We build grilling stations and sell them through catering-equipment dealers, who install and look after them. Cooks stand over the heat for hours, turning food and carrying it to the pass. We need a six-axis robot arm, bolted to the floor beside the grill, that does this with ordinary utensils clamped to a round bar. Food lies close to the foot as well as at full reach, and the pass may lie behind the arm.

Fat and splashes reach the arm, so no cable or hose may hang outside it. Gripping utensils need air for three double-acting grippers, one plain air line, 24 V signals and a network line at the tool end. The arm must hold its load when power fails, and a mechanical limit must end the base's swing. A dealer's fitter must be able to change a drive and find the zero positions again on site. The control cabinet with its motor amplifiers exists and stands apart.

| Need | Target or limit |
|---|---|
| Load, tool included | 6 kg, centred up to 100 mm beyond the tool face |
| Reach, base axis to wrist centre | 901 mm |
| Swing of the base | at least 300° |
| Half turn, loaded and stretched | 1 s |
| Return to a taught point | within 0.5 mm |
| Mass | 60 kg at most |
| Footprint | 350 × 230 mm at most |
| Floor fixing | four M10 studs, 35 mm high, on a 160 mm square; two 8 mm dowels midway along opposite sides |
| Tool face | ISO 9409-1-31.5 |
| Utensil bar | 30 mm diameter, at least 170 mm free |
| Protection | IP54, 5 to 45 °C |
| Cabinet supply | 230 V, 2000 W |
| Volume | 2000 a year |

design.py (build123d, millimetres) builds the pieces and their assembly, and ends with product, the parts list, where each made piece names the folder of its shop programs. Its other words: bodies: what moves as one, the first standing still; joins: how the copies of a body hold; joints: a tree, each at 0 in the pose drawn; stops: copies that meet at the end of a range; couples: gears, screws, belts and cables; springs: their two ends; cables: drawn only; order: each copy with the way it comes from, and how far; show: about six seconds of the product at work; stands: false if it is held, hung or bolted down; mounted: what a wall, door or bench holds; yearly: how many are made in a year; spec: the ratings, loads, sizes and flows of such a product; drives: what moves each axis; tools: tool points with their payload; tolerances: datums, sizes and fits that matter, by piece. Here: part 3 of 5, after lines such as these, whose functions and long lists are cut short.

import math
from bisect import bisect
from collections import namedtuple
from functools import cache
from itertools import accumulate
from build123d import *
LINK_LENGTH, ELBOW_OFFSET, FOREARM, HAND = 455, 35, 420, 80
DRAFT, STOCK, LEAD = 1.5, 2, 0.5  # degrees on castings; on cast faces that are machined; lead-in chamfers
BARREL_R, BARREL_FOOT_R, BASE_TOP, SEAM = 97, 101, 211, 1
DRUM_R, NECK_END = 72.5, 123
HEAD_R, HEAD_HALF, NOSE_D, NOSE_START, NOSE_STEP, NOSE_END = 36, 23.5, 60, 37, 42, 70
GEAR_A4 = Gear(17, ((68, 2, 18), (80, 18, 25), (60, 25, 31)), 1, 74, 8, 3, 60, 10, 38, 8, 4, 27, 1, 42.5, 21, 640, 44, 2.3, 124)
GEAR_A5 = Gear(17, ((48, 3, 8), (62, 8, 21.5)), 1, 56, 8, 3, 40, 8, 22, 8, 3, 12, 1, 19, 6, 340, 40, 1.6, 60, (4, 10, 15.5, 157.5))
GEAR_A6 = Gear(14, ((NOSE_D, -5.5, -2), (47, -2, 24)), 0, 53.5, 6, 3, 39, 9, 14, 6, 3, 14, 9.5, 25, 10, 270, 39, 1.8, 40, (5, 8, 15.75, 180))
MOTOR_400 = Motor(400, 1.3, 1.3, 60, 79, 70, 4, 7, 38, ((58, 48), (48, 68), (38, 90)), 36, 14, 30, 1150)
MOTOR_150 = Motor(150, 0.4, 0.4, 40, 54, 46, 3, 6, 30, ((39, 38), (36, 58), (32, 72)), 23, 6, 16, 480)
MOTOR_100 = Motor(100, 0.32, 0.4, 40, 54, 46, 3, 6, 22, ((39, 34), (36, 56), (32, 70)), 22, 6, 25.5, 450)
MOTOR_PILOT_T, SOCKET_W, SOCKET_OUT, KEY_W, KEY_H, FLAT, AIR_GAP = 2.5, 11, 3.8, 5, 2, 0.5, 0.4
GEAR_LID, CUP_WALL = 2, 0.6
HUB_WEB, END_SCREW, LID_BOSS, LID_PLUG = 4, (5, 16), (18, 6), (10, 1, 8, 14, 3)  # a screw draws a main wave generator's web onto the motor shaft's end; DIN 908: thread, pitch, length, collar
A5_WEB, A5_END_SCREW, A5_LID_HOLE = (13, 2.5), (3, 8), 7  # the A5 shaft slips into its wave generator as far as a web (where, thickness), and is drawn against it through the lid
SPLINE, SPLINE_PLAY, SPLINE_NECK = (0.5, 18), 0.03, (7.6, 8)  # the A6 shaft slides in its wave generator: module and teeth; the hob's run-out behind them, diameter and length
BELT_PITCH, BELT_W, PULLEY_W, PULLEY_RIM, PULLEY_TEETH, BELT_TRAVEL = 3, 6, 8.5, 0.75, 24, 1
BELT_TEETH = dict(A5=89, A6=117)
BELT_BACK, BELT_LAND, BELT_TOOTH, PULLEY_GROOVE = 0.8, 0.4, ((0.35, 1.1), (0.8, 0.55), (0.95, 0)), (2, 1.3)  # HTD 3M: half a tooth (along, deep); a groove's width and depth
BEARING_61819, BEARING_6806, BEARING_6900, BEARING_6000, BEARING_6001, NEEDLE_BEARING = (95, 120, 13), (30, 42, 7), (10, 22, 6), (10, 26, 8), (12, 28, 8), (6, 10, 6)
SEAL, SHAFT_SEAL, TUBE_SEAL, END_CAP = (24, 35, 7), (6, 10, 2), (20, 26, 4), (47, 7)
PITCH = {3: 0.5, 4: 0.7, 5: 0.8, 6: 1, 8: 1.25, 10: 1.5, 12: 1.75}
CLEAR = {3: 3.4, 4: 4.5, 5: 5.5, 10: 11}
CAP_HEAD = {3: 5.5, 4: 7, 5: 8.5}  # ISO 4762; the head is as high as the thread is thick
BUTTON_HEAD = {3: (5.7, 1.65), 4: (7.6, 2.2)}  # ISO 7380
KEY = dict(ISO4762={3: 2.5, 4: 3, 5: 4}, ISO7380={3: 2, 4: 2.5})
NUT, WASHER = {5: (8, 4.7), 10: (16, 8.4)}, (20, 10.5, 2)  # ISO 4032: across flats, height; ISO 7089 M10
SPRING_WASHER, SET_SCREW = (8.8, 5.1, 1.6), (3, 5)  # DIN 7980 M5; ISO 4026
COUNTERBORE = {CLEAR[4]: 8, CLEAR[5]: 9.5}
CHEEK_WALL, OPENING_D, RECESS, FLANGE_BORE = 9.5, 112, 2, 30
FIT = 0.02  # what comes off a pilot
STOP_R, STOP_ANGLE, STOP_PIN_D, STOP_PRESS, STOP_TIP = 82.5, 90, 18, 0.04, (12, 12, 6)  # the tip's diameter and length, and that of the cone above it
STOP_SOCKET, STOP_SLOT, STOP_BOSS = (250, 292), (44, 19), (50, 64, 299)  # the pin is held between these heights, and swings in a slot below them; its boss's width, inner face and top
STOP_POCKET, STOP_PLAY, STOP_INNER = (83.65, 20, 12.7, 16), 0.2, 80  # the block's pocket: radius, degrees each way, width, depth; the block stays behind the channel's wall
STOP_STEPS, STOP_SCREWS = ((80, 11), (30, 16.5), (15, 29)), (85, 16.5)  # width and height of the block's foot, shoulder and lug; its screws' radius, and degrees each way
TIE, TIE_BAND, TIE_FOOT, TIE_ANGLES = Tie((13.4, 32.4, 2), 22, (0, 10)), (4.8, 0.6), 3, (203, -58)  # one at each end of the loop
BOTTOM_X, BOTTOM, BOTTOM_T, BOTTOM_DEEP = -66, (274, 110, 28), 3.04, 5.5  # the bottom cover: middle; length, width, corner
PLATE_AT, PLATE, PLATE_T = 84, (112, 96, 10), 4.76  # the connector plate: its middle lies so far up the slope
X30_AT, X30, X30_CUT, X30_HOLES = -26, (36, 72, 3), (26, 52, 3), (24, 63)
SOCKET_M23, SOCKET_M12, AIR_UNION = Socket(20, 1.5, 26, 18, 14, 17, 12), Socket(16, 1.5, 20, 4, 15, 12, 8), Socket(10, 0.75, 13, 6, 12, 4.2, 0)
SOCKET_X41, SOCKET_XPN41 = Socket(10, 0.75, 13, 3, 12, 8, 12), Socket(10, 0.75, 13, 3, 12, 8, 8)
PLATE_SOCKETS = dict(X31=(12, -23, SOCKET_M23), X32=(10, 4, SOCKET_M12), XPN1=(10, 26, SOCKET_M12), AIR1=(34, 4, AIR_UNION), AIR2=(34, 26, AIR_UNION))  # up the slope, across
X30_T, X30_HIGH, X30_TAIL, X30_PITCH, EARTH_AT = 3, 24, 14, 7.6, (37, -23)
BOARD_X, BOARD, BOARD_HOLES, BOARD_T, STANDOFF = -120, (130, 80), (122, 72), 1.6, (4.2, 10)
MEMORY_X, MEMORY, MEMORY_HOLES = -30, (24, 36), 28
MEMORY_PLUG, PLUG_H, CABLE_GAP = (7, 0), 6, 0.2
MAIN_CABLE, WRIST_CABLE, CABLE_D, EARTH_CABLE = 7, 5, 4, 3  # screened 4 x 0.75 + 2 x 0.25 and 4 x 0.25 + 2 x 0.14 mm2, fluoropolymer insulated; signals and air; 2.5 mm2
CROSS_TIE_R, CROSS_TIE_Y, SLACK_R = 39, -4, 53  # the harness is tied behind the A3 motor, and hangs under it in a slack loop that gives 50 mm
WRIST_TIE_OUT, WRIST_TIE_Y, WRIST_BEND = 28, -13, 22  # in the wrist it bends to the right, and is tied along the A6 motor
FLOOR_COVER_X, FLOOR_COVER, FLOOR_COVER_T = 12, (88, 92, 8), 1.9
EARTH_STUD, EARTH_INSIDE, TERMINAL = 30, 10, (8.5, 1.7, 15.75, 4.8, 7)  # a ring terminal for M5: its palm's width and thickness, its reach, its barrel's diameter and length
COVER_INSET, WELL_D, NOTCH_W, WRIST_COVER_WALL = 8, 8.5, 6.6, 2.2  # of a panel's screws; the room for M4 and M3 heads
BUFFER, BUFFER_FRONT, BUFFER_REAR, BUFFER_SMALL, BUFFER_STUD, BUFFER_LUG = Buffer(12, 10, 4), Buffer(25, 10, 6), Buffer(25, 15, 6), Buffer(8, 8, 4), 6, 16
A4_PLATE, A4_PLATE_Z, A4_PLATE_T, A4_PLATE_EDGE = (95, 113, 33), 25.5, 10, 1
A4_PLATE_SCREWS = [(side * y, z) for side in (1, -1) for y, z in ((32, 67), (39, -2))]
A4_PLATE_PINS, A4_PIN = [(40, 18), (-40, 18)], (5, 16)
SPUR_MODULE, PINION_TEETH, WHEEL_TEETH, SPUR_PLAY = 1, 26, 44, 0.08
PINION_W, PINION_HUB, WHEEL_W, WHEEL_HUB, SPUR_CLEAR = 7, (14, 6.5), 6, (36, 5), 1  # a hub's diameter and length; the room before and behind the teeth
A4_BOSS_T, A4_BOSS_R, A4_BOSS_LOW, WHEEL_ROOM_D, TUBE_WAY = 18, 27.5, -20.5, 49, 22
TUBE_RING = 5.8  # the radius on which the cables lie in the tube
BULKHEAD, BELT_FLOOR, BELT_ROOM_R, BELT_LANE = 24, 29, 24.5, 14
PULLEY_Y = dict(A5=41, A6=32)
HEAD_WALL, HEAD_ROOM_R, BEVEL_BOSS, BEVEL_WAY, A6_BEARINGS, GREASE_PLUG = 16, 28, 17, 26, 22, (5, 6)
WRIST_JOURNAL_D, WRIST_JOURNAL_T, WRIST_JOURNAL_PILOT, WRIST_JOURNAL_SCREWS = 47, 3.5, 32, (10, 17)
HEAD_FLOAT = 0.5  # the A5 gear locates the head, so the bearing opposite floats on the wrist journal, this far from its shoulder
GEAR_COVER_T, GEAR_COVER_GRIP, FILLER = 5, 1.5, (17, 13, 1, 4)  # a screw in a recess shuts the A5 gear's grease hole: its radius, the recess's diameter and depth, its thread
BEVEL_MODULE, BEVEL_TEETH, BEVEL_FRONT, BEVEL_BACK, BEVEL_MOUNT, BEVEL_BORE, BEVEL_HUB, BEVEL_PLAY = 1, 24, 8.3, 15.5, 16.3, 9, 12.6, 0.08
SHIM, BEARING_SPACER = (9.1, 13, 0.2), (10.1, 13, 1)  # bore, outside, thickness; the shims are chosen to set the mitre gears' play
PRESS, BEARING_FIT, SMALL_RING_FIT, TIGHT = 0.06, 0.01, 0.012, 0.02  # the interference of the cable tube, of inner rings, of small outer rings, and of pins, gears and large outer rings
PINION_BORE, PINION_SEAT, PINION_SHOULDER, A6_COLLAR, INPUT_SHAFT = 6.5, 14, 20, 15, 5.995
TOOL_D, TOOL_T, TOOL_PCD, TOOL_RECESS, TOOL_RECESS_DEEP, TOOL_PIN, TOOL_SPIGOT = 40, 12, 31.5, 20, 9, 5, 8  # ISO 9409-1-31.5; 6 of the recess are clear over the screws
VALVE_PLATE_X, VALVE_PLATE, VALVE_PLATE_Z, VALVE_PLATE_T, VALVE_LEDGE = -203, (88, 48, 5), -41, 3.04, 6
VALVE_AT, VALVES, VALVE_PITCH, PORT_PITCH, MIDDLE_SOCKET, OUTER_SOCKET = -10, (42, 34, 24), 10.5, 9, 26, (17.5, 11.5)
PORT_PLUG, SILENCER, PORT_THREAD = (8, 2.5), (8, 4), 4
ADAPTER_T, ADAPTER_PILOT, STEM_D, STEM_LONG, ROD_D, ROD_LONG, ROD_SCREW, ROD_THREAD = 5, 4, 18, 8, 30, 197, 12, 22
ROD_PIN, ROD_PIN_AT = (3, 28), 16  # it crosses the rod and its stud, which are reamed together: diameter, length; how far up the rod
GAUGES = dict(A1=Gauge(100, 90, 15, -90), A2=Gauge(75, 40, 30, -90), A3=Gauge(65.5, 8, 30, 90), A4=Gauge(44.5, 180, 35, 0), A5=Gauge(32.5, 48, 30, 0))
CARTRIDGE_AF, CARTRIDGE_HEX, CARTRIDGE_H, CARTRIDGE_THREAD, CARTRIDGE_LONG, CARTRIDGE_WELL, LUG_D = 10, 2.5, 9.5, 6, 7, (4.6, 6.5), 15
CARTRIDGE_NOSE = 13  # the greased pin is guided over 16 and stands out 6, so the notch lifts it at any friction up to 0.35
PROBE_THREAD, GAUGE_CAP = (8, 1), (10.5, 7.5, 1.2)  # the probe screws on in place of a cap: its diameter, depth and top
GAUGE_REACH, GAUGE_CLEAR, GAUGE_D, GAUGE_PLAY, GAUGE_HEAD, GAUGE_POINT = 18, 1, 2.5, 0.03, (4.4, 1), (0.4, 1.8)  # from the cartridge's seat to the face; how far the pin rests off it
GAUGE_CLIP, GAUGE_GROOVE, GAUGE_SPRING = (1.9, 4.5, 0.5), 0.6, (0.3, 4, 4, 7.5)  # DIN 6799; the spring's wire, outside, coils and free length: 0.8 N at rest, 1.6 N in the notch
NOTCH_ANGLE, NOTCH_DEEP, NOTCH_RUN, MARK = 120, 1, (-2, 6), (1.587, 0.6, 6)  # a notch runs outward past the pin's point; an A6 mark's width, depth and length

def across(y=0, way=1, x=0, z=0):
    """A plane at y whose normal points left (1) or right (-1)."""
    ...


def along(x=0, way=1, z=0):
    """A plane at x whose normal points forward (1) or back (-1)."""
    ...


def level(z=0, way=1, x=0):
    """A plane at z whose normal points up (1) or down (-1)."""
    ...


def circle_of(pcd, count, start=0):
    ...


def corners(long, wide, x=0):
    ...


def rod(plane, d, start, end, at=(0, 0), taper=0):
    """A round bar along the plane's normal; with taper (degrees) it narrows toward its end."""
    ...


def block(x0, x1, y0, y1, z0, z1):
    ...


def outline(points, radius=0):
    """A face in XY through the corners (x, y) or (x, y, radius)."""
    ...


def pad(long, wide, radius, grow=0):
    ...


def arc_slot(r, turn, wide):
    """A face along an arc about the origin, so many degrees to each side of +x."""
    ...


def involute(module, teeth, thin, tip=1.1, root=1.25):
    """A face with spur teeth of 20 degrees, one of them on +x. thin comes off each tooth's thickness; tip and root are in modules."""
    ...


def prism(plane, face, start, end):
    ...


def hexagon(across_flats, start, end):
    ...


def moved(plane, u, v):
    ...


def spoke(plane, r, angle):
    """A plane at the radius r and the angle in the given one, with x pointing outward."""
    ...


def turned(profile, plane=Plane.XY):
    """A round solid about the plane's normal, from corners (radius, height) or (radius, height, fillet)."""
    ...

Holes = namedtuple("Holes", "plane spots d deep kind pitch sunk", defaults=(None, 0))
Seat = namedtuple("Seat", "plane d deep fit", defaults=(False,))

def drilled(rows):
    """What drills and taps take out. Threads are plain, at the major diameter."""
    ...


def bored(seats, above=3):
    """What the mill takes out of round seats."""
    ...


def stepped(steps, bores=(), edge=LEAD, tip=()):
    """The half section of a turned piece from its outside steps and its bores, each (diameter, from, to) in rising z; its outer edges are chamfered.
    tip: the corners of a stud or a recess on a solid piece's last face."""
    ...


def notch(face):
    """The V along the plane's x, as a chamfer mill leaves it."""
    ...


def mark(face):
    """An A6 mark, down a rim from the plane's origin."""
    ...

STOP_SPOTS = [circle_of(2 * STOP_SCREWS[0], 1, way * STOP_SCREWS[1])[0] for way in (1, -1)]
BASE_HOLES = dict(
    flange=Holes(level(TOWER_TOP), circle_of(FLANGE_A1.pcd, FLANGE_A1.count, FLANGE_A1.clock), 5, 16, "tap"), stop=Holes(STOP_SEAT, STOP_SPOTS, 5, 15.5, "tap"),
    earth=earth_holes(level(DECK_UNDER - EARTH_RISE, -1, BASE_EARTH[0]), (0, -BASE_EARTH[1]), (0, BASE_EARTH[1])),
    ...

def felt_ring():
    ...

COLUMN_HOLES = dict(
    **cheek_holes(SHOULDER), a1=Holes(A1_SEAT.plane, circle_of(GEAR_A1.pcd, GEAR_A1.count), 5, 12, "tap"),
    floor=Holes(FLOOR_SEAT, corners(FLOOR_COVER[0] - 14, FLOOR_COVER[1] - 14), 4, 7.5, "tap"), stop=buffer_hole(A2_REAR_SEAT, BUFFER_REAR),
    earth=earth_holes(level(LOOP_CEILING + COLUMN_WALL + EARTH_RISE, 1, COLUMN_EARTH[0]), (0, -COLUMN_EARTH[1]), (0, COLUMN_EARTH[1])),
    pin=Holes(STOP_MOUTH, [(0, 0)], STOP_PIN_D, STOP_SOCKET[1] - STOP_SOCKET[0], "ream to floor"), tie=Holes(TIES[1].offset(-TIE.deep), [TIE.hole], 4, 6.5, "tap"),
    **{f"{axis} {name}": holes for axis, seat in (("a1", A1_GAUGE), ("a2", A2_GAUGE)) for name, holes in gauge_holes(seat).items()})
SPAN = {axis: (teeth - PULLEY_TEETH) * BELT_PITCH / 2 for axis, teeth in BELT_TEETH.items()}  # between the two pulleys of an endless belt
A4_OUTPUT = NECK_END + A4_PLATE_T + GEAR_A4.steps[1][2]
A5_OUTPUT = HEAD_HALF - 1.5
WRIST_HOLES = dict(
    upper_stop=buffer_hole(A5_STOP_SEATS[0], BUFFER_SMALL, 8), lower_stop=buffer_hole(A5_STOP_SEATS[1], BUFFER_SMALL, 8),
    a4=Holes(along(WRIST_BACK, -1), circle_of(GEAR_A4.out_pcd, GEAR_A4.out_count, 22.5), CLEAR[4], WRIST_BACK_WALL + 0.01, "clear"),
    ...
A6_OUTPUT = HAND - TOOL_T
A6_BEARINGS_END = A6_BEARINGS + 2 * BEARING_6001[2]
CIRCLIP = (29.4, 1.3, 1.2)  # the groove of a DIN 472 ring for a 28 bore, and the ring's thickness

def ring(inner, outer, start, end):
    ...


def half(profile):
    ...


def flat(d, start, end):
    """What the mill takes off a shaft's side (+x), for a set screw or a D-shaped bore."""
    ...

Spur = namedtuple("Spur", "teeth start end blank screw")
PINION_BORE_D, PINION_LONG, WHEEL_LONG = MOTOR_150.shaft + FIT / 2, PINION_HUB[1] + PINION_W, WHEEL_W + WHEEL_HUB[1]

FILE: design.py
A4_PINION = Spur(PINION_TEETH, PINION_HUB[1], PINION_LONG, stepped([(PINION_HUB[0], 0, PINION_HUB[1]), (SPUR_MODULE * (PINION_TEETH + 2), PINION_HUB[1], PINION_LONG)], [(PINION_BORE_D, 0, PINION_LONG)], 0.3),
                 Holes(along(PINION_HUB[0] / 2, 1, PINION_HUB[1] / 2), [(0, 0)], SET_SCREW[0], (PINION_HUB[0] - PINION_BORE_D) / 2 + 0.5, "tap through"))
A4_WHEEL = Spur(WHEEL_TEETH, 0, WHEEL_W, stepped([(SPUR_MODULE * (WHEEL_TEETH + 2), 0, WHEEL_W), (WHEEL_HUB[0], WHEEL_W, WHEEL_LONG)], [(GEAR_A4.hub, 0, WHEEL_LONG)], 0.3),
                Holes(along(WHEEL_HUB[0] / 2, 1, WHEEL_W + WHEEL_HUB[1] / 2 - 0.3), [(0, 0)], SET_SCREW[0], (WHEEL_HUB[0] - GEAR_A4.hub) / 2 + 0.5, "tap through"))


def tooth_gaps(module, teeth, thin, start, end):
    """What the hob takes out of a blank."""
    return rod(Plane.XY, module * (teeth + 4), start, end) - prism(Plane.XY, involute(module, teeth, thin), start, end)


def make_spur_gear(spur):
    with BuildPart() as gear:
        revolve(half([(r, z, 0.4 * (r == spur.screw.plane.origin.X and z in (spur.start, spur.end))) for r, z in spur.blank]), Axis.Z)
        add(tooth_gaps(SPUR_MODULE, spur.teeth, SPUR_PLAY / 2, spur.start, spur.end), mode=Mode.SUBTRACT)
        add(drilled([spur.screw]), mode=Mode.SUBTRACT)
    return gear.part


# The A1 stop pin stands on its tip at z = 0, and the block on its pocket's floor, about the A1 axis.
STOP_PIN_Z = BASE_TOP + 2
STOP_PIN_LONG, STOP_SHANK_R = STOP_SOCKET[1] - STOP_PIN_Z, (STOP_PIN_D + STOP_PRESS) / 2
STOP_PIN = [(0, 0), (STOP_TIP[0] / 2 - LEAD, 0), (STOP_TIP[0] / 2, LEAD), (STOP_TIP[0] / 2, STOP_TIP[1]), (STOP_SHANK_R, STOP_TIP[1] + STOP_TIP[2]), (STOP_SHANK_R, STOP_PIN_LONG - 2),
            (STOP_SHANK_R - LEAD, STOP_PIN_LONG), (0, STOP_PIN_LONG)]
STOP_BLOCK_HOLES, STOP_FILLET = Holes(level(STOP_STEPS[0][1]), STOP_SPOTS, CLEAR[5], STOP_STEPS[0][1] + 0.01, "clear"), 1.5


def make_stop_pin():
    with BuildPart() as pin:
        revolve(half(STOP_PIN), Axis.Z)
    return pin.part


def make_stop_block():
    (r, turn, wide, _), ((foot, low), (shoulder, middle), (lug_w, high)) = STOP_POCKET, STOP_STEPS
    side = [(foot / 2, 0), (foot / 2, low), (shoulder / 2, low, STOP_FILLET), (shoulder / 2, middle), (lug_w / 2, middle, STOP_FILLET), (lug_w / 2, high)]
    with BuildPart() as stop:
        extrude(arc_slot(r, turn, wide - STOP_PLAY), amount=high, dir=(0, 0, 1))
        add(rod(Plane.XY, 2 * STOP_INNER, 0, high), mode=Mode.SUBTRACT)
        add(prism(along(), outline([*side, *((-y, *rest) for y, *rest in side[::-1])]), 0, r + wide), mode=Mode.INTERSECT)
        add(drilled([STOP_BLOCK_HOLES]), mode=Mode.SUBTRACT)
    return stop.part


# The wrist journal lies on the belt room's floor at z = 0. It carries the head outside, and inside the pinion's bearings, which last 30,000 hours under both belts.
NECK, PINION_BEARINGS = HEAD_HALF - BELT_FLOOR, BEVEL_MOUNT + SHIM[2]
SPACER_AT = PINION_BEARINGS + BEARING_6900[2]
OUTER_BEARING = SPACER_AT + BEARING_SPACER[2]
PINION_BEARINGS_END = OUTER_BEARING + BEARING_6000[2]

WRIST_JOURNAL = stepped([(BEARING_6806[0] - BEARING_FIT, NECK - BEARING_6806[2], NECK + HEAD_FLOAT), (WRIST_JOURNAL_PILOT - FIT, NECK + HEAD_FLOAT, 0), (WRIST_JOURNAL_D, 0, WRIST_JOURNAL_T)],
                        [(d, start - BELT_FLOOR, end - BELT_FLOOR) for d, start, end in (
                            (BEARING_6900[1] - SMALL_RING_FIT, PINION_BEARINGS, SPACER_AT), (PINION_SHOULDER, SPACER_AT, OUTER_BEARING),
                            (BEARING_6000[1] - SMALL_RING_FIT, OUTER_BEARING, PINION_BEARINGS_END), (29, PINION_BEARINGS_END, BELT_FLOOR + WRIST_JOURNAL_T))], 0.3)
WRIST_JOURNAL_HOLES = Holes(level(WRIST_JOURNAL_T), WRIST_HOLES["journal"].spots, CLEAR[3], WRIST_JOURNAL_T + 0.01, "clear")


def make_wrist_journal():
    with BuildPart() as journal:
        revolve(half(WRIST_JOURNAL), Axis.Z)
        add(drilled([WRIST_JOURNAL_HOLES]), mode=Mode.SUBTRACT)
    return journal.part


# The three wrist shafts are measured from the wrist centre.
PINION_END, A5_SHAFT_END, A6_SHAFT_END = PULLEY_Y["A6"] + PULLEY_W, -A5_OUTPUT - A5_WEB[0], A6_OUTPUT - GEAR_A6.hub_from - 3
NEEDLES_AT, GEAR_STUB = PINION_END - SHAFT_SEAL[2] - NEEDLE_BEARING[2], (BEVEL_BORE + TIGHT, BEVEL_FRONT, PINION_BEARINGS)
PINION_SEATS = [GEAR_STUB, (BEARING_6000[0] + BEARING_FIT, PINION_BEARINGS, PINION_BEARINGS_END)]
PINION_SHAFT = stepped([*PINION_SEATS, (PINION_SEAT - BEARING_FIT, PINION_BEARINGS_END, PINION_END)],
                       [(PINION_BORE, BEVEL_FRONT, NEEDLES_AT), (NEEDLE_BEARING[1] - SMALL_RING_FIT, NEEDLES_AT, PINION_END)], 0.3)
A5_SHAFT = stepped([(INPUT_SHAFT, A5_SHAFT_END, PULLEY_Y["A5"] + PULLEY_W)], edge=0.3)  # the needles run on it, and outside them the lip that keeps the mitre gears' grease off the belts
A5_SHAFT_HOLE = Holes(level(A5_SHAFT_END, -1), [(0, 0)], A5_END_SCREW[0], A5_END_SCREW[1] - A5_WEB[1] + 1.5, "tap")
A6_SEATS, SPLINE_START = [GEAR_STUB, (BEARING_6001[0] + BEARING_FIT, A6_BEARINGS, A6_BEARINGS_END)], A6_BEARINGS_END + SPLINE_NECK[1]
A6_SHAFT = stepped([GEAR_STUB, (A6_COLLAR, PINION_BEARINGS, A6_BEARINGS), A6_SEATS[1], (GEAR_A6.bore, A6_BEARINGS_END, A6_SHAFT_END)], edge=0.3)
FLATS = dict(pinion=[(PINION_SEAT, PULLEY_Y["A6"] + 2, PINION_END + 1)],
             a5=[(GEAR_A5.bore, A5_SHAFT_END - 1, -A5_OUTPUT), (GEAR_A5.bore, PULLEY_Y["A5"] + 1, PULLEY_Y["A5"] + PULLEY_W + 1)])


def shaft(profile, cuts):
    with BuildPart() as part:
        revolve(half(profile), Axis.Z)
        add(cuts, mode=Mode.SUBTRACT)
    return part.part


def make_pinion_shaft():
    return shaft(PINION_SHAFT, [flat(*cut) for cut in FLATS["pinion"]])


def make_a5_shaft():
    return shaft(A5_SHAFT, [*(flat(*cut) for cut in FLATS["a5"]), *drilled([A5_SHAFT_HOLE])])


def make_a6_shaft():
    return shaft(A6_SHAFT, [ring(SPLINE_NECK[0], GEAR_A6.bore + 1, A6_BEARINGS_END, SPLINE_START), tooth_gaps(*SPLINE, SPLINE_PLAY, SPLINE_START, A6_SHAFT_END)])


def bevel_teeth(start, end):
    """The teeth of a mitre gear as a cone about its apex; the flanks are spherical involutes of 20 degrees."""
    pitch, cone = math.radians(45), BEVEL_MODULE * BEVEL_TEETH / math.sqrt(2)
    base, root, tip = math.asin(math.sin(pitch) * math.cos(math.radians(20))), pitch - math.atan(1.25 * BEVEL_MODULE / cone), pitch + math.atan(BEVEL_MODULE / cone)
    unwound = lambda a: math.acos(math.cos(a) / math.cos(base)) / math.sin(base) - math.acos(math.tan(base) / math.tan(a)) if a > base else 0
    spread = lambda a: (math.pi / 2 - BEVEL_PLAY / BEVEL_MODULE) / BEVEL_TEETH + unwound(pitch) - unwound(a) + 0.014 * (a < base)  # the root flares, and so leaves the die
    cones = [root, pitch - 0.035, pitch, pitch + 0.03, tip]

    def ring(z):
        flanks = [[Vector(z * math.tan(a) * math.cos(t := 2 * math.pi * k / BEVEL_TEETH + side * spread(a)), z * math.tan(a) * math.sin(t), z) for a in cones[::-side]]
                  for k in range(BEVEL_TEETH) for side in (-1, 1)]
        return Wire([edge for a, b in zip(flanks, flanks[1:] + flanks[:1]) for edge in (Edge.make_spline(a), Edge.make_line(a[-1], b[0]))])
    return Solid.make_loft([ring(start), ring(end)], ruled=True)


BEVEL_R = BEVEL_MODULE * (BEVEL_TEETH / 2 + math.sqrt(0.5))


def make_mitre_gear():
    """Measured from its apex."""
    with BuildPart() as gear:
        revolve(half([(0, BEVEL_FRONT), (BEVEL_R, BEVEL_FRONT), (BEVEL_R, BEVEL_BACK), (BEVEL_HUB / 2, BEVEL_BACK, 0.5), (BEVEL_HUB / 2, BEVEL_MOUNT), (0, BEVEL_MOUNT)]), Axis.Z)
        add(bevel_teeth(BEVEL_FRONT - 1, BEVEL_MOUNT + 1), mode=Mode.INTERSECT)
        add(rod(Plane.XY, BEVEL_BORE, 0, BEVEL_MOUNT + 1), mode=Mode.SUBTRACT)
    return gear.part


# The round cover on the right wrist cheek; the A5 gear's screws lie in notches round its edge.
GEAR_COVER = [(0, 0), (GEAR_A5.steps[1][0] / 2, 0), (GEAR_A5.steps[1][0] / 2, GEAR_COVER_T - 1), (GEAR_A5.steps[1][0] / 2 - 1, GEAR_COVER_T), (0, GEAR_COVER_T)]
GEAR_COVER_HOLES = Holes(level(GEAR_COVER_GRIP), WRIST_HOLES["a5"].spots, CLEAR[3], GEAR_COVER_GRIP + 0.01, "clear")
FILLER_SEAT = Seat(spoke(level(GEAR_COVER_T), FILLER[0], 90), *FILLER[1:3])
FILLER_HOLE = Holes(FILLER_SEAT.plane.offset(-FILLER_SEAT.deep), [(0, 0)], FILLER[3], GEAR_COVER_T - FILLER_SEAT.deep + 0.01, "tap through")


def make_gear_cover():
    with BuildPart() as cover:
        revolve(half(GEAR_COVER), Axis.Z)
        with BuildSketch(level(GEAR_COVER_GRIP)):
            with PolarLocations(GEAR_A5.pcd / 2 + 3, GEAR_A5.count, 22.5):
                SlotCenterToCenter(6, NOTCH_W)
        extrude(amount=GEAR_COVER_T, mode=Mode.SUBTRACT)
        add([*bored([FILLER_SEAT]), *drilled([GEAR_COVER_HOLES, FILLER_HOLE])], mode=Mode.SUBTRACT)
    return cover.part


# The tool flange, ISO 9409-1-31.5: its back lies on the A6 gear's output at z = 0, whose dowel enters the pin hole from behind.
TOOL_FLANGE = stepped([(TOOL_SPIGOT - FIT, -RECESS, 0), (TOOL_D - FIT, 0, TOOL_T)], edge=0.3, tip=[
    (TOOL_RECESS / 2 + 0.3, TOOL_T), (TOOL_RECESS / 2, TOOL_T - 0.3), (TOOL_RECESS / 2, TOOL_T - TOOL_RECESS_DEEP), (0, TOOL_T - TOOL_RECESS_DEEP)])
TOOL_FLANGE_HOLES = dict(tool=Holes(level(TOOL_T), circle_of(TOOL_PCD, 8)[1:], 5, TOOL_T + 0.01, "tap through"), pin=Holes(level(TOOL_T), circle_of(TOOL_PCD, 1), TOOL_PIN + FIT / 2, TOOL_T + 0.01, "ream through"),
                         gear=Holes(level(TOOL_T - TOOL_RECESS_DEEP), circle_of(GEAR_A6.out_pcd, GEAR_A6.out_count), CLEAR[3], TOOL_T - TOOL_RECESS_DEEP + 0.01, "clear"))

FLANGE_MARK = spoke(level(TOOL_T), TOOL_D / 2, 0)


def make_tool_flange():
    with BuildPart() as flange:
        revolve(half(TOOL_FLANGE), Axis.Z)
        add([*drilled(TOOL_FLANGE_HOLES.values()), mark(FLANGE_MARK)], mode=Mode.SUBTRACT)
    return flange.part


def stud(d, start, long, pitch=None):
    """The half section of a threaded end toward +z, behind its relief."""
    pitch = pitch or PITCH[d]
    root, relief = d / 2 - 0.75 * pitch, 2.5 * pitch
    return [(root, start), (root, start + relief), (d / 2, start + relief), (d / 2, start + long - 0.75 * pitch), (root, start + long), (0, start + long)]


# The tool adapter mates with ISO 9409-1-31.5 at z = 0; the rod is screwed on its stem, with thread lock and a cross pin.
ROD_START = ADAPTER_T + STEM_LONG
ADAPTER = stepped([(TOOL_RECESS - 2 * FIT, -ADAPTER_PILOT, 0), (TOOL_D, 0, ADAPTER_T), (STEM_D, ADAPTER_T, ROD_START)], tip=stud(ROD_SCREW, ROD_START, ROD_THREAD))
ADAPTER_HOLES = dict(screws=Holes(level(ADAPTER_T), circle_of(TOOL_PCD, 4, 45), CLEAR[5], ADAPTER_T + 0.01, "clear"),
                     pin=Holes(level(ADAPTER_T), circle_of(TOOL_PCD, 1), TOOL_PIN - TIGHT, ADAPTER_T + 0.01, "ream through"),
                     rod=Holes(along(ROD_SCREW / 2, 1, ROD_START + ROD_PIN_AT), [(0, 0)], ROD_PIN[0] - TIGHT, ROD_SCREW + 0.01, "ream through"))
ROD = stepped([(ROD_D, 0, ROD_LONG)], edge=2)
ROD_HOLE = Holes(level(0, -1), [(0, 0)], ROD_SCREW, ROD_THREAD + 3, "tap")
ROD_PIN_HOLE = Holes(along(ROD_D / 2, 1, ROD_PIN_AT), [(0, 0)], ROD_PIN[0] - TIGHT, ROD_D + 0.01, "ream through")


def make_tool_adapter():
    with BuildPart() as adapter:
        revolve(half(ADAPTER), Axis.Z)
        add(drilled(ADAPTER_HOLES.values()), mode=Mode.SUBTRACT)
    return adapter.part


def make_rod():
    with BuildPart() as part:
        revolve(half(ROD), Axis.Z)
        add(drilled([ROD_HOLE, ROD_PIN_HOLE]), mode=Mode.SUBTRACT)
    return part.part


# A zeroing cartridge screws into its lug toward +z, where its nose guides the pin. The probe screws onto its head, over the well in which the pin's spring lies.
NOSE_R, PROBE_STUD = CARTRIDGE_THREAD / 2 - 0.75 * PITCH[CARTRIDGE_THREAD], stud(PROBE_THREAD[0], CARTRIDGE_HEX, CARTRIDGE_H - CARTRIDGE_HEX, PROBE_THREAD[1])
CARTRIDGE = [*((r, -z) for r, z in PROBE_STUD[::-1]), (0.6 * CARTRIDGE_AF, -CARTRIDGE_HEX), (0.6 * CARTRIDGE_AF, 0), *stud(CARTRIDGE_THREAD, 0, CARTRIDGE_LONG)[:-1], (NOSE_R, CARTRIDGE_NOSE), (0, CARTRIDGE_NOSE)]
WELL_FLOOR, GAUGE_UNDER_HEAD, GAUGE_TIP = CARTRIDGE_WELL[1] - CARTRIDGE_H, GAUGE_HEAD[1] - CARTRIDGE_H, GAUGE_REACH - GAUGE_CLEAR
GAUGE_SHANK = (GAUGE_D - GAUGE_PLAY, GAUGE_UNDER_HEAD, GAUGE_TIP - GAUGE_POINT[1])
GAUGE_PIN = [(0, -CARTRIDGE_H), (GAUGE_HEAD[0] / 2, -CARTRIDGE_H), (GAUGE_HEAD[0] / 2, GAUGE_UNDER_HEAD), *((GAUGE_SHANK[0] / 2, z) for z in GAUGE_SHANK[1:]), (GAUGE_POINT[0] / 2, GAUGE_TIP), (0, GAUGE_TIP)]


def make_zeroing_cartridge():
    with BuildPart() as cartridge:
        revolve(half(CARTRIDGE), Axis.Z)
        add(hexagon(CARTRIDGE_AF, -CARTRIDGE_H, CARTRIDGE_NOSE), mode=Mode.INTERSECT)
        add([rod(Plane.XY, CARTRIDGE_WELL[0], -CARTRIDGE_H, WELL_FLOOR), rod(Plane.XY, GAUGE_D, WELL_FLOOR, CARTRIDGE_NOSE)], mode=Mode.SUBTRACT)
    return cartridge.part


def make_gauge_pin():
    """As it rests in its cartridge, drawn back against its clip.."""
    with BuildPart() as pin:
        revolve(half(GAUGE_PIN), Axis.Z)
        add(ring(GAUGE_CLIP[0], GAUGE_HEAD[0], CARTRIDGE_NOSE + GAUGE_CLIP[2] - GAUGE_GROOVE, CARTRIDGE_NOSE + GAUGE_CLIP[2]), mode=Mode.SUBTRACT)
    return pin.part


def make_gauge_spring():
    wire, outside, *_ = GAUGE_SPRING
    with BuildPart() as spring:
        add(ring(outside - 2 * wire, outside, 0, WELL_FLOOR - GAUGE_UNDER_HEAD))
    return spring.part


def gauge_travel(axis):
    """From rest until the point's flat meets the notch's flanks."""
    lean, flank = math.cos(math.radians(GAUGES[axis].lean)), math.sin(math.radians(NOTCH_ANGLE / 2))
    return GAUGE_CLEAR + (NOTCH_DEEP - GAUGE_POINT[0] / 2 * math.sqrt(1 / flank ** 2 - lean ** 2)) / lean


# ================================================================ plates and boards; each lies on z = 0
A4_MOTOR_Z = ELBOW_OFFSET - SPUR_MODULE * (PINION_TEETH + WHEEL_TEETH) / 2
WHEEL_Z, PINION_Z = A4_OUTPUT - GEAR_A4.hub_to - NECK_END, MOTOR_PILOT_T + 0.5 - A4_BOSS_T  # where the spur gears begin
A4_BOSS = [(A4_BOSS_R, A4_BOSS_LOW, 8), (A4_BOSS_R, ELBOW_OFFSET), (-A4_BOSS_R, ELBOW_OFFSET), (-A4_BOSS_R, A4_BOSS_LOW, 8)]  # and a half round over it
A4_PLATE_BORE = Seat(moved(level(A4_PLATE_T), 0, ELBOW_OFFSET), GEAR_A4.steps[2][0], GEAR_A4.steps[2][2] - GEAR_A4.steps[2][1] + 0.5, True)
WHEEL_ROOM = Seat(A4_PLATE_BORE.plane.offset(-A4_PLATE_BORE.deep), WHEEL_ROOM_D, A4_PLATE_T - A4_PLATE_BORE.deep - WHEEL_Z + SPUR_CLEAR)
TUBE_PASSAGE = Seat(WHEEL_ROOM.plane.offset(-WHEEL_ROOM.deep), TUBE_WAY, A4_BOSS_T + WHEEL_Z)
TUBE_SEAL_SEAT = Seat(moved(level(-A4_BOSS_T, -1), 0, -ELBOW_OFFSET), TUBE_SEAL[1], A4_BOSS_T + WHEEL_Z - SPUR_CLEAR - 1, True)
PINION_ROOM = Seat(moved(level(-A4_BOSS_T, -1), 0, -A4_MOTOR_Z), MOTOR_150.pilot, A4_BOSS_T + PINION_Z + PINION_LONG + SPUR_CLEAR, True)  # it is also the motor's seat
A4_PLATE_HOLES = dict(
    screws=Holes(level(A4_PLATE_T), A4_PLATE_SCREWS, CLEAR[5], A4_PLATE_T + 0.01, "clear", sunk=5.5), pins=Holes(level(A4_PLATE_T), A4_PLATE_PINS[:1], A4_PIN[0] + FIT, A4_PLATE_T + 0.01, "ream through"),
    gear=Holes(A4_PLATE_BORE.plane, circle_of(GEAR_A4.pcd, GEAR_A4.count, 22.5), GEAR_A4.screw, A4_PLATE_T + 1.2, "tap"),
    motor=Holes(PINION_ROOM.plane, circle_of(MOTOR_150.pcd, 4, 45), MOTOR_150.screw, 7, "tap"))
A4_NOTCH = spoke(A4_PLATE_BORE.plane, GAUGES["A4"].r, GAUGES["A4"].angle)
A4_PIN_SLOT = (A4_PIN[0] + 1, A4_PIN[0] + FIT)  # the second pin only clocks the plate


def make_a4_plate():
    """It closes the arm housing's neck, and carries the A4 gear in front, the motor on a boss behind, and the spur gears between them."""
    with BuildPart() as plate:
        with BuildSketch():
            with Locations((0, A4_PLATE_Z)):
                RectangleRounded(*A4_PLATE)
            with Locations(A4_PLATE_PINS[1]):
                SlotOverall(*A4_PIN_SLOT, mode=Mode.SUBTRACT)
        extrude(amount=A4_PLATE_T)
        chamfer(plate.faces().sort_by(Axis.Z)[-1].outer_wire().edges(), A4_PLATE_EDGE)
        with BuildSketch():
            add(outline(A4_BOSS))
            with Locations((0, ELBOW_OFFSET)):
                Circle(A4_BOSS_R)
        extrude(amount=A4_BOSS_T, dir=(0, 0, -1))
        add([*bored([A4_PLATE_BORE, WHEEL_ROOM, TUBE_PASSAGE, TUBE_SEAL_SEAT, PINION_ROOM]), notch(A4_NOTCH)], mode=Mode.SUBTRACT)
        add(drilled(A4_PLATE_HOLES.values()), mode=Mode.SUBTRACT)
    return plate.part


# A sheet piece: its outline, thickness, and the cut-outs (length, width, corner radius) or holes (diameter) at each spot; taps are drilled after cutting.
Sheet = namedtuple("Sheet", "size thick cuts taps", defaults=((),))
BOARD_SPOTS, MEMORY_SPOTS = corners(*BOARD_HOLES), [(0, way * MEMORY_HOLES / 2) for way in (1, -1)]
STANDOFF_SPOTS = [(x + u - BOTTOM_X, v) for x, spots in ((BOARD_X, BOARD_SPOTS), (MEMORY_X, MEMORY_SPOTS)) for u, v in spots]
X30_SPOTS, VALVE_SCREW_SPOTS = corners(*X30_HOLES, X30_AT), [(VALVE_AT + way * 2 * PORT_PITCH, 0) for way in (1, -1)]
VALVE_PORTS = [(VALVE_AT + u, k * VALVE_PITCH) for u in (-PORT_PITCH, 0) for k in (-1, 0, 1)]
EXHAUSTS, PORT_WINDOW = [(VALVE_AT + PORT_PITCH, way * VALVE_PITCH) for way in (1, -1)], (3 * PORT_PITCH, 2 * VALVE_PITCH + PORT_PITCH, 4)
WRIST_SOCKETS = dict(X41=(MIDDLE_SOCKET, 0, SOCKET_X41), XPN41=(*OUTER_SOCKET, SOCKET_XPN41), AIR2=(OUTER_SOCKET[0], -OUTER_SOCKET[1], AIR_UNION))


def socket_taps(sockets, thick):
    return [Holes(level(thick), [(u, v)], socket.thread, thick + 0.01, "tap through", socket.pitch) for u, v, socket in sockets.values()]


SHEETS = dict(
    floor=Sheet(FLOOR_COVER, FLOOR_COVER_T, [(COLUMN_HOLES["floor"].spots, CLEAR[4])]),
    bottom=Sheet(BOTTOM, BOTTOM_T, [(BASE_HOLES["bottom"].spots, CLEAR[4]), (STANDOFF_SPOTS, STANDOFF[0])]),
    connectors=Sheet(PLATE, PLATE_T, [(BASE_HOLES["plate"].spots, CLEAR[4]), ([(X30_AT, 0)], X30_CUT)],
                     [*socket_taps(PLATE_SOCKETS, PLATE_T), Holes(level(PLATE_T), X30_SPOTS, 3, PLATE_T + 0.01, "tap through"), Holes(level(PLATE_T), [EARTH_AT], 5, PLATE_T + 0.01, "tap through")]),
    valves=Sheet(VALVE_PLATE, VALVE_PLATE_T, [(WRIST_HOLES["valves"].spots + VALVE_SCREW_SPOTS, CLEAR[3]), ([(VALVE_AT, 0)], PORT_WINDOW)], socket_taps(WRIST_SOCKETS, VALVE_PLATE_T)),
    board=Sheet((*BOARD, 2), BOARD_T, [(BOARD_SPOTS, 3.2)]), memory=Sheet((*MEMORY, 2), BOARD_T, [(MEMORY_SPOTS, 3.2)]))


def plate(sheet):
    with BuildPart() as part:
        with BuildSketch():
            RectangleRounded(*sheet.size)
            for spots, cut in sheet.cuts:
                with Locations(*spots):
                    if not isinstance(cut, tuple):
                        Circle(cut / 2, mode=Mode.SUBTRACT)
                    else:
                        RectangleRounded(*cut, mode=Mode.SUBTRACT)
        extrude(amount=sheet.thick)
        if sheet.taps:
            add(drilled(sheet.taps), mode=Mode.SUBTRACT)
    return part.part


def make_floor_cover():
    return plate(SHEETS["floor"])


def make_bottom_cover():
    return plate(SHEETS["bottom"])


def make_connector_plate():
    return plate(SHEETS["connectors"])


def make_valve_plate():
    return plate(SHEETS["valves"])


def make_resolver_board():
    return plate(SHEETS["board"])


def make_memory_module():
    return plate(SHEETS["memory"])


# ================================================================ bought: strain wave gears
def race(gear):
    """The square section of the crossed rollers' track: its middle (radius, height) and half its diagonal."""
    return gear.out_d / 2 + AIR_GAP / 2, gear.out_long - gear.roller - 0.3, gear.roller


def track(gear):
    r, z, size = race(gear)
    return turned([(r - size, z), (r, z - size), (r + size, z), (r, z + size)])


def gear_holes(gear):
    """The bolt circle through the housing, and the threads in the output."""
    _, start, end = gear.steps[gear.flange]
    return (Holes(level(end), circle_of(gear.pcd, gear.count), CLEAR[gear.screw], end - start + 0.01, "clear"),
            Holes(level(0, -1), circle_of(gear.out_pcd, gear.out_count), gear.out_screw, gear.out_long - 0.5, "tap through"))


def lid_hole(gear):
    """In a main gear's lid, over the wave generator's end screw."""
    return Holes(level(gear.steps[-1][2]), [(0, 0)], LID_PLUG[0], LID_BOSS[1] + GEAR_LID + 0.01, "tap through", LID_PLUG[1])


def shaft_end(flange):
    """Where the motor's shaft bottoms in a main gear's wave generator."""
    return RECESS - flange.thick + flange.motor.shaft_long


def seal_room(gear):
    start = max(gear.steps[0][1], 0)
    return gear.out_d + 3.2, start, start + gear.out_long / 6


@cache
def make_circular_spline(gear):
    """The housing, with the rigid ring and the output bearing's outer race."""
    start, top = gear.steps[0][1], gear.steps[-1][2]
    d, _, sealed = seal_room(gear)
    with BuildPart() as housing:
        revolve(half(stepped(gear.steps, edge=0.3)), Axis.Z)
        add([rod(Plane.XY, gear.out_d + 2 * AIR_GAP, start, gear.out_long + 0.5), rod(Plane.XY, gear.cup + 2 * AIR_GAP, gear.out_long + 0.5, top - GEAR_LID),
             rod(Plane.XY, d, start, sealed), track(gear)], mode=Mode.SUBTRACT)
        if gear.hub == SEAL[0]:
            add(rod(Plane.XY, LID_BOSS[0], top - GEAR_LID - LID_BOSS[1], top))
            add(drilled([lid_hole(gear)]), mode=Mode.SUBTRACT)
            add([rod(Plane.XY, COUNTERBORE[CLEAR[gear.screw]], gear.steps[gear.flange][2], top, spot) for spot in circle_of(gear.pcd, gear.count)], mode=Mode.SUBTRACT)
        if gear is GEAR_A5:
            add([rod(Plane.XY, A5_LID_HOLE, start, top), rod(spoke(Plane.XY, FILLER[0], 90 - 22.5), CLEAR[FILLER[3]], top - GEAR_LID, top)], mode=Mode.SUBTRACT)
        if gear.hub_to > top:
            add(rod(Plane.XY, gear.hub + 2 * AIR_GAP, start, top), mode=Mode.SUBTRACT)
        add(drilled(gear_holes(gear)[:1]), mode=Mode.SUBTRACT)
    return housing.part


@cache
def make_flexspline(gear):
    """The output flange, with the bearing's inner race and the flexible cup. Its dowel slips in by hand and is set in retaining compound, so that no press works through the crossed rollers."""
    with BuildPart() as output:
        revolve(half(stepped([(gear.out_d, 0, gear.out_long)], edge=0.2)), Axis.Z)
        floor = gear.out_long + (1 if gear.cup > gear.out_d else -0.2)
        if gear.cup > gear.out_d:
            add([rod(Plane.XY, 0.65 * gear.cup, gear.out_long, floor), rod(Plane.XY, gear.cup, floor, floor + CUP_WALL)])
        add(ring(gear.cup - 2 * CUP_WALL, gear.cup, floor, gear.steps[-1][2] - GEAR_LID - 0.5))
        add(track(gear), mode=Mode.SUBTRACT)
        if gear.pin:
            d, long, r, angle = gear.pin
            add(rod(spoke(Plane.XY, r, angle), d + FIT, 0, long / 2), mode=Mode.SUBTRACT)
        add(rod(Plane.XY, gear.hub + 1, 0, 50) if gear.hub_from < gear.out_long else rod(Plane.XY, TOOL_SPIGOT, 0, RECESS + 0.5), mode=Mode.SUBTRACT)
        if gear.hub == SEAL[0]:
            add(rod(Plane.XY, SEAL[1], 0, SEAL[2] + 1), mode=Mode.SUBTRACT)
        add(drilled(gear_holes(gear)[1:]), mode=Mode.SUBTRACT)
    return output.part


@cache
def make_wave_generator(gear, web=None):
    """The oval plug on its hub. It takes a shaft with a key or a flat, which ends on a web; a splined one, which slides in it; or (hollow) a spur gear."""
    top, across_cup = gear.steps[-1][2] - GEAR_LID - 0.5, gear.cup / 2 - CUP_WALL - 0.15
    with BuildPart() as plug:
        add(rod(Plane.XY, gear.hub, gear.hub_from, gear.hub_to))
        with BuildSketch(level(top)):
            Ellipse(across_cup, across_cup * 0.975)
        extrude(amount=-gear.size / 4)
        if web:
            add([rod(Plane.XY, gear.bore + FIT, 0, web), block(0, gear.bore / 2 + KEY_H + 0.2, -KEY_W / 2, KEY_W / 2, 0, web),
                 rod(Plane.XY, CLEAR[END_SCREW[0]], web, top), rod(Plane.XY, gear.bore, web + HUB_WEB, top), rod(Plane.XY, LID_BOSS[0] + 2, top - LID_BOSS[1], top)], mode=Mode.SUBTRACT)
        elif gear is GEAR_A4:
            add([rod(Plane.XY, gear.bore, 0, gear.hub_to), flat(gear.hub, gear.hub_to - WHEEL_LONG, gear.hub_to), ring(gear.hub - FIT, gear.hub + 1, gear.hub_to - WHEEL_LONG, gear.hub_to)], mode=Mode.SUBTRACT)
        elif gear is GEAR_A5:
            add([rod(Plane.XY, gear.bore + FIT, 0, A5_WEB[0]) - flat(gear.bore + FIT, 0, top), rod(Plane.XY, CLEAR[A5_END_SCREW[0]], 0, top), rod(Plane.XY, gear.bore, sum(A5_WEB), top)], mode=Mode.SUBTRACT)
        else:
            add(prism(Plane.XY, involute(*SPLINE, 0, 1.2, 0.7), 0, gear.hub_to), mode=Mode.SUBTRACT)
    return plug.part


@cache
def make_crossed_rollers(gear):
    r, z, size = race(gear)
    d, count = size * math.sqrt(2) - 0.12, 24
    with BuildPart() as rollers:
        add(ring(2 * r - 0.6, 2 * r + 0.6, z - 0.3, z + 0.3))
        add([rod(Plane((r, 0, z), z_dir=((-1) ** k, 0, 1)), d, 0.1 - d / 2, d / 2 - 0.1).rotate(Axis.Z, 360 * (k + 0.5) / count) for k in range(count)])
    return rollers.part


@cache
def make_lip_seal(d, outer, start, end):
    """A rubber ring, drawn free: the shaft presses its lip aside."""
    r, deep, wide = d / 2, (outer - d) / 2, end - start
    profile = [(0.25, 0), (1, 0), (1, 1), (0.72, 1), (0.72, 0.3), (0.35, 0.3), (0.35, 0.95), (0.22, 0.95), (-0.13, 0.72)]
    with BuildPart() as seal:
        revolve(half([(r + a * deep, start + b * wide) for a, b in profile]), Axis.Z)
    return seal.part


# ================================================================ bought: servomotors
def motor_holes(motor):
    """The wrist's motors have threads in their flange; the others are screwed on through it."""
    spots = circle_of(motor.pcd, 4, 45)
    return Holes(Plane.XY, spots, 3, motor.flange + 0.01, "tap through") if motor is MOTOR_100 else Holes(Plane.XY, spots, CLEAR[motor.screw], motor.flange + 0.01, "clear")


def motor_socket(motor, side):
    """Where the power (1) or the resolver (-1) cable leaves its plug, and which way: backward on the large motors, sideways on the small, and sideways from the brake at A3."""
    (_, front), (brake, start), (d, end) = motor.stages
    if motor is MOTOR_400:
        return (-SOCKET_W / 2, -brake / 2 - SOCKET_OUT, -(front + start) / 2 + side * (SOCKET_OUT + 0.7)), (-1, 0, 0)
    return ((-SOCKET_W / 2, side * (d / 2 + 3), -(start + end) / 2), (-1, 0, 0)) if motor.screw == 3 else ((0, side * (d / 2 + SOCKET_OUT), -start - 9), (0, 0, -1))


@cache
def make_stator(motor):
    d, end = motor.stages[0]
    with BuildPart() as stator:
        with BuildSketch():
            Rectangle(motor.frame, motor.frame)
            Circle(motor.corner / 2, mode=Mode.INTERSECT)
        extrude(amount=-motor.flange)
        revolve(half(stepped([(d, -end, -1), (motor.pilot, -1, MOTOR_PILOT_T)], [(motor.shaft + 2 * AIR_GAP, -end, MOTOR_PILOT_T)], 0.3)), Axis.Z)
        add([rod(Plane.XY, motor.rotor + 2 * AIR_GAP, 4 - end, -motor.flange), rod(Plane.XY, motor.shaft + 2 * AIR_GAP, -end, 0), *drilled([motor_holes(motor)])], mode=Mode.SUBTRACT)
    return stator.part


@cache
def make_brake(motor):
    (_, start), (d, end) = motor.stages[:2]
    with BuildPart() as brake:
        revolve(half(stepped([(d, -end, -start)], [(motor.shaft + 2 * AIR_GAP, -end, -start - 8), (0.8 * d + 1, -start - 8, -start - 3), (0.5 * d, -start - 3, -start)])), Axis.Z)
        if motor is MOTOR_400:
            add(block(-SOCKET_W / 2, SOCKET_W / 2, -d / 2 - 2 * SOCKET_OUT, 2 - d / 2, 1 - end, -start - 1))
    return brake.part


@cache
def make_resolver(motor):
    """The end cap, with the two keyed plugs unless the brake has them."""
    (_, start), (d, end) = motor.stages[1:]
    with BuildPart() as resolver:
        revolve(half(stepped([(d, -end, -start)])), Axis.Z)
        for side in (1, -1) if motor is not MOTOR_400 else ():
            (_, y, z), way = motor_socket(motor, side)
            add(block(-SOCKET_W / 2, SOCKET_W / 2, *sorted((side * (d / 2 - 2), y + side * SOCKET_OUT)), z if way[2] else z - 5, -start - 1))
        add(rod(Plane.XY, 0.55 * d + 1, 2 - end, -start), mode=Mode.SUBTRACT)
    return resolver.part


def shaft_hole(motor):
    return Holes(level(motor.shaft_long), [(0, 0)], END_SCREW[0], END_SCREW[1] - HUB_WEB + 2, "tap")


@cache
def make_rotor(motor):
    """The shaft, with its magnets, brake disc and resolver rotor."""
    (_, stator), (brake_d, brake), (resolver_d, end) = motor.stages
    with BuildPart() as rotor:
        revolve(half(stepped([(motor.shaft, 3 - end, motor.shaft_long)], edge=0.4)), Axis.Z)
        add([rod(Plane.XY, motor.rotor, 4.5 - stator, -motor.flange - 0.5), rod(Plane.XY, 0.8 * brake_d, -stator - 7.5, -stator - 3.5), rod(Plane.XY, 0.55 * resolver_d, 4 - end, -brake - 2)])
        if motor.screw == 3:
            add(flat(motor.shaft, MOTOR_PILOT_T + 2, motor.shaft_long), mode=Mode.SUBTRACT)
        else:
            add(block(0, motor.shaft / 2 + KEY_H, -KEY_W / 2, KEY_W / 2, motor.shaft_long - 21, motor.shaft_long - 2))
            add(drilled([shaft_hole(motor)]), mode=Mode.SUBTRACT)
    return rotor.part


# ================================================================ bought: belts, pulleys and bearings
def pitch_radius(teeth):
    return teeth * BELT_PITCH / (2 * math.pi)

@cache
def make_belt(axis):
    """HTD 3M, round the driven pulley at the origin and the motor's pulley on +x."""
    r, run, half_loop = pitch_radius(PULLEY_TEETH), SPAN[axis], BELT_TEETH[axis] * BELT_PITCH / 2
    wrap = r * math.pi / 2

    def point(s, h):
        """s along the pitch line from the far side of the driven pulley, and h outside it."""
        s, side = (abs(s), math.copysign(1, s)) if s <= half_loop else (2 * half_loop - s, -1)
        if s < wrap:
            return -(r + h) * math.cos(s / r), side * (r + h) * math.sin(s / r)
        if s < wrap + run:
            return s - wrap, side * (r + h)
        return run + (r + h) * math.cos((half_loop - s) / r), side * (r + h) * math.sin((half_loop - s) / r)
    tooth = [(-u, deep) for u, deep in BELT_TOOTH[::-1]] + list(BELT_TOOTH)
    a, b, c, d = (point(s, BELT_BACK) for s in (wrap, wrap + run, -wrap - run, -wrap))
    with BuildPart() as belt:
        with BuildLine() as back:
            Line(a, b)
            ThreePointArc(b, point(half_loop, BELT_BACK), c)
            Line(c, d)
            ThreePointArc(d, point(0, BELT_BACK), a)
        teeth = Wire.make_polygon([point(k * BELT_PITCH + u, -BELT_LAND - deep) for k in range(BELT_TEETH[axis]) for u, deep in tooth])
        extrude(Face(back.wire(), [teeth]), amount=BELT_W / 2, both=True)
    return belt.part


def set_screw_room(bore):
    """An M3 set screw that lies under the teeth and bears on the shaft's flat."""
    return along(bore / 2 - FLAT), 3 if bore == PINION_SEAT else 5


@cache
def make_pulley(teeth, bore, flanges=(1, -1)):
    """A motor's pulley has no flange at its outer end, so that the belt slides onto it."""
    r, (wide, deep) = pitch_radius(teeth) - BELT_LAND - 0.02, PULLEY_GROOVE
    with BuildPart() as pulley:
        with BuildSketch():
            Circle(r)
            with PolarLocations(r, teeth):
                SlotOverall(2 * deep, wide, mode=Mode.SUBTRACT)
        extrude(amount=PULLEY_W / 2 - PULLEY_RIM, both=True)
        add([rod(level(0, way), 2 * r + 3.6, PULLEY_W / 2 - PULLEY_RIM, PULLEY_W / 2) for way in flanges])
        add([rod(Plane.XY, bore, -PULLEY_W, PULLEY_W), rod(along(), 3.06, 0, r + 1)], mode=Mode.SUBTRACT)
    return pulley.part


@cache
def make_pulley_screw(bore):
    plane, long = set_screw_room(bore)
    with BuildPart() as screw:
        add(rod(plane, 3, 0, long))
        add(plane * hexagon(1.5, long - 1.5, long), mode=Mode.SUBTRACT)
    return screw.part


@cache
def make_bearing_ring(size, outer):
    """The inner ring, or the outer one with its seals and its balls, which are drawn as one ring."""
    bore, outside, wide = size
    split, ball = bore + 0.32 * (outside - bore), 0.26 * (outside - bore)
    with BuildPart() as part:
        revolve(half(stepped([(outside if outer else split, 0, wide)], [(split + 0.4 if outer else bore, 0, wide)], 0.04 * wide)), Axis.Z)
        with Locations((0, 0, wide / 2)):
            Torus((bore + outside) / 4, ball / 2 + (0 if outer else FIT), mode=Mode.ADD if outer else Mode.SUBTRACT)
    return part.part


def make_needle_bearing():
    """The drawn cup with its needles, which are drawn as one ring."""
    bore, outside, wide = NEEDLE_BEARING
    with BuildPart() as part:
        revolve(half(stepped([(outside, 0, wide)], [(bore + FIT, 0, wide)], 0.3)), Axis.Z)
    return part.part


def make_end_cap():
    """Rubber over a steel cup; its outer face is at z = 0."""
    d, wide = END_CAP
    with BuildPart() as cap:
        revolve(half(stepped([(d + PRESS, -wide, 0)])), Axis.Z)
        add(rod(Plane.XY, d - 4, -wide, -1.5), mode=Mode.SUBTRACT)
    return cap.part


def make_gauge_clip():
    """DIN 6799."""
    groove, outside, thick = GAUGE_CLIP
    with BuildPart() as clip:
        add(ring(groove, outside, 0, thick))
        add(block(0, outside, -0.4 * groove, 0.4 * groove, 0, thick), mode=Mode.SUBTRACT)
    return clip.part


@cache
def make_o_ring(bore, cord):
    with BuildPart() as o_ring:
        Torus((bore + cord) / 2, cord / 2)
    return o_ring.part


def make_felt():
    with BuildPart() as felt:
        add(felt_ring())
    return felt.part


def make_circlip():
    """DIN 472, 28 x 1.2."""
    groove, _, thick = CIRCLIP
    with BuildPart() as clip:
        with BuildSketch():
            Circle(groove / 2)
            with Locations((0, -0.6)):
                Circle(groove / 2 - 2.3, mode=Mode.SUBTRACT)
            with Locations((5.5, -11), (-5.5, -11)):
                Circle(2.3)
                Circle(1, mode=Mode.SUBTRACT)
            Rectangle(6.2, groove, align=(Align.CENTER, Align.MAX), mode=Mode.SUBTRACT)
        extrude(amount=thick)
    return clip.part


# ================================================================ bought: fasteners, buffers, sockets and valves
@cache
def make_screw(standard, d, long):
    """ISO 4762 cap screw or ISO 7380 button head screw."""
    head, high = (CAP_HEAD[d], d) if standard == "ISO4762" else BUTTON_HEAD[d]
    crown = [(head / 2, 0.9 * high), (0.45 * head, high)] if standard == "ISO4762" else [(head / 2, 0.15 * high), (0.45 * head, 0.4 * high), (0.2 * head, high)]
    with BuildPart() as screw:
        revolve(half([(0, -long), (0.38 * d, -long), (d / 2, 0.12 * d - long), (d / 2, 0), (head / 2, 0), *crown, (0, high)]), Axis.Z)
        add(hexagon(KEY[standard][d], 0.45 * high, high), mode=Mode.SUBTRACT)
    return screw.part


@cache
def make_nut(d):
    across_flats, high = NUT[d]
    with BuildPart() as nut:
        revolve(half(stepped([(1.16 * across_flats, 0, high)], edge=0.08 * across_flats)), Axis.Z)
        add(hexagon(across_flats, 0, high), mode=Mode.INTERSECT)
        add(rod(Plane.XY, d, 0, high), mode=Mode.SUBTRACT)
    return nut.part


@cache
def make_sleeve(d, bore, start, end, edge=0.0):
    """A washer, spacer, standoff, pin or stud."""
    with BuildPart() as sleeve:
        revolve(half(stepped([(d, start, end)], [(bore, start, end)] if bore else (), edge)), Axis.Z)
    return sleeve.part


def make_diamond_pin(d, long):
    """A dowel whose upper half bears only across y, so that it clocks a piece which a spigot centres."""
    with BuildPart() as pin:
        add(make_sleeve(d, 0, 0, long, LEAD))
        with BuildSketch(level(long / 2)):
            Circle(d)
            Polygon((0.4 * d, 0), (0, 0.7 * d), (-0.4 * d, 0), (0, -0.7 * d), mode=Mode.SUBTRACT)
        extrude(amount=long, mode=Mode.SUBTRACT)
    return pin.part


@cache
def make_buffer(buffer):
    """Polyurethane on a steel plate with a stud."""
    d, high, thread = buffer
    with BuildPart() as part:
        revolve(half([(0, -BUFFER_STUD), (thread / 2, -BUFFER_STUD), (thread / 2, 0), (d / 2, 0), (d / 2, high, 1.5), (0, high)]), Axis.Z)
    return part.part


@cache
def make_port_plug(d, high, bore=0):
    """An M5 screw plug, or with a bore a silencer; its sintered head is drawn solid."""
    with BuildPart() as plug:
        revolve(half(stepped([(5, -PORT_THREAD, 0), (d, 0, high)], edge=0.3)), Axis.Z)
        add([hexagon(2.5, high - 2, high), *([rod(Plane.XY, bore, -PORT_THREAD, 1)] if bore else [])], mode=Mode.SUBTRACT)
    return plug.part


@cache
def make_lid_plug():
    """DIN 908."""
    d, _, long, collar, high = LID_PLUG
    with BuildPart() as plug:
        revolve(half(stepped([(d, -long, 0), (collar, 0, high)])), Axis.Z)
        add(hexagon(d / 2, high - d / 2, high), mode=Mode.SUBTRACT)
    return plug.part


@cache
def make_set_screw(d, long):
    """ISO 4026."""
    with BuildPart() as screw:
        revolve(half([(0, -long), (0.38 * d, -long), (d / 2, 0.12 * d - long), (d / 2, 0), (0, 0)]), Axis.Z)
        add(hexagon(d / 2, -0.39 * long, 0), mode=Mode.SUBTRACT)
    return screw.part


@cache
def make_spring_washer():
    """DIN 7980, drawn pressed flat."""
    outside, bore, thick = SPRING_WASHER
    with BuildPart() as washer:
        add(ring(bore, outside, 0, thick))
        with Locations(Location((outside / 2, 0, thick / 2), (30, 0, 0))):
            Box(outside / 2, 0.3, 4 * thick, mode=Mode.SUBTRACT)
    return washer.part


@cache
def make_gauge_cap():
    """It screws down onto a cartridge's hexagon at z = 0, from -z."""
    d, deep, top = GAUGE_CAP
    with BuildPart() as cap:
        revolve(half([(0, -deep - top), (d / 2, -deep - top, 1), (d / 2, 0), (PROBE_THREAD[0] / 2, 0), (PROBE_THREAD[0] / 2, -deep), (0, -deep)]), Axis.Z)
    return cap.part


@cache
def make_ring_terminal():
    """Its palm lies on z = 0, and its wire leaves along +x."""
    wide, thick, reach, barrel, long = TERMINAL
    with BuildPart() as terminal:
        add([rod(Plane.XY, wide, 0, thick), block(0, reach - long + 1, -barrel / 2 - 0.3, barrel / 2 + 0.3, 0, thick), rod(along(z=barrel / 2 + 0.1), barrel, reach - long, reach)])
        add(rod(Plane.XY, 5.3, 0, thick), mode=Mode.SUBTRACT)
    return terminal.part


def make_wrist_tie():
    """A cable tie round the A6 motor's brake and the harness, which lies along it on -x.."""
    (wide, thick), r, bundle = TIE_BAND, MOTOR_100.stages[1][0] / 2, TUBE_RING + WRIST_CABLE / 2
    lean = math.asin((r - bundle) / WRIST_TIE_OUT)
    point = lambda x, reach, side: (x - reach * math.sin(lean), side * reach * math.cos(lean))

    def loop(k):
        a, b, c, d = point(0, r + k, 1), point(0, r + k, -1), point(-WRIST_TIE_OUT, bundle + k, -1), point(-WRIST_TIE_OUT, bundle + k, 1)
        return Face(Wire([Edge.make_three_point_arc(a, (r + k, 0), b), Edge.make_line(b, c), Edge.make_three_point_arc(c, (-WRIST_TIE_OUT - bundle - k, 0), d), Edge.make_line(d, a)]))
    with BuildPart() as tie:
        add([prism(Plane.XY, loop(thick), -wide / 2, wide / 2), block(-3, 3, -r - 4, 1 - r, -wide / 2 - 1, wide / 2 + 1)])
        add(prism(Plane.XY, loop(0), -wide, wide), mode=Mode.SUBTRACT)
    return tie.part


def make_cross_tie():
    """One cable tie round the A3 stator and one round the harness, which passes it on -x, joined crosswise by a coupler.."""
    (wide, thick), d, (long, high) = TIE_BAND, MOTOR_400.stages[0][0], lay_size(BUNDLE)
    middle, opening = across(x=-CROSS_TIE_R), (high + CABLE_GAP, long, 2)
    with BuildPart() as tie:
        add([ring(d, d + 2 * thick, -wide / 2, wide / 2), prism(middle, pad(*opening, thick), -wide / 2, wide / 2), block(high / 2 - CROSS_TIE_R, -d / 2, -wide / 2, wide / 2, -4, 4)])
        add(prism(middle, pad(*opening), -wide, wide), mode=Mode.SUBTRACT)
    return tie.part
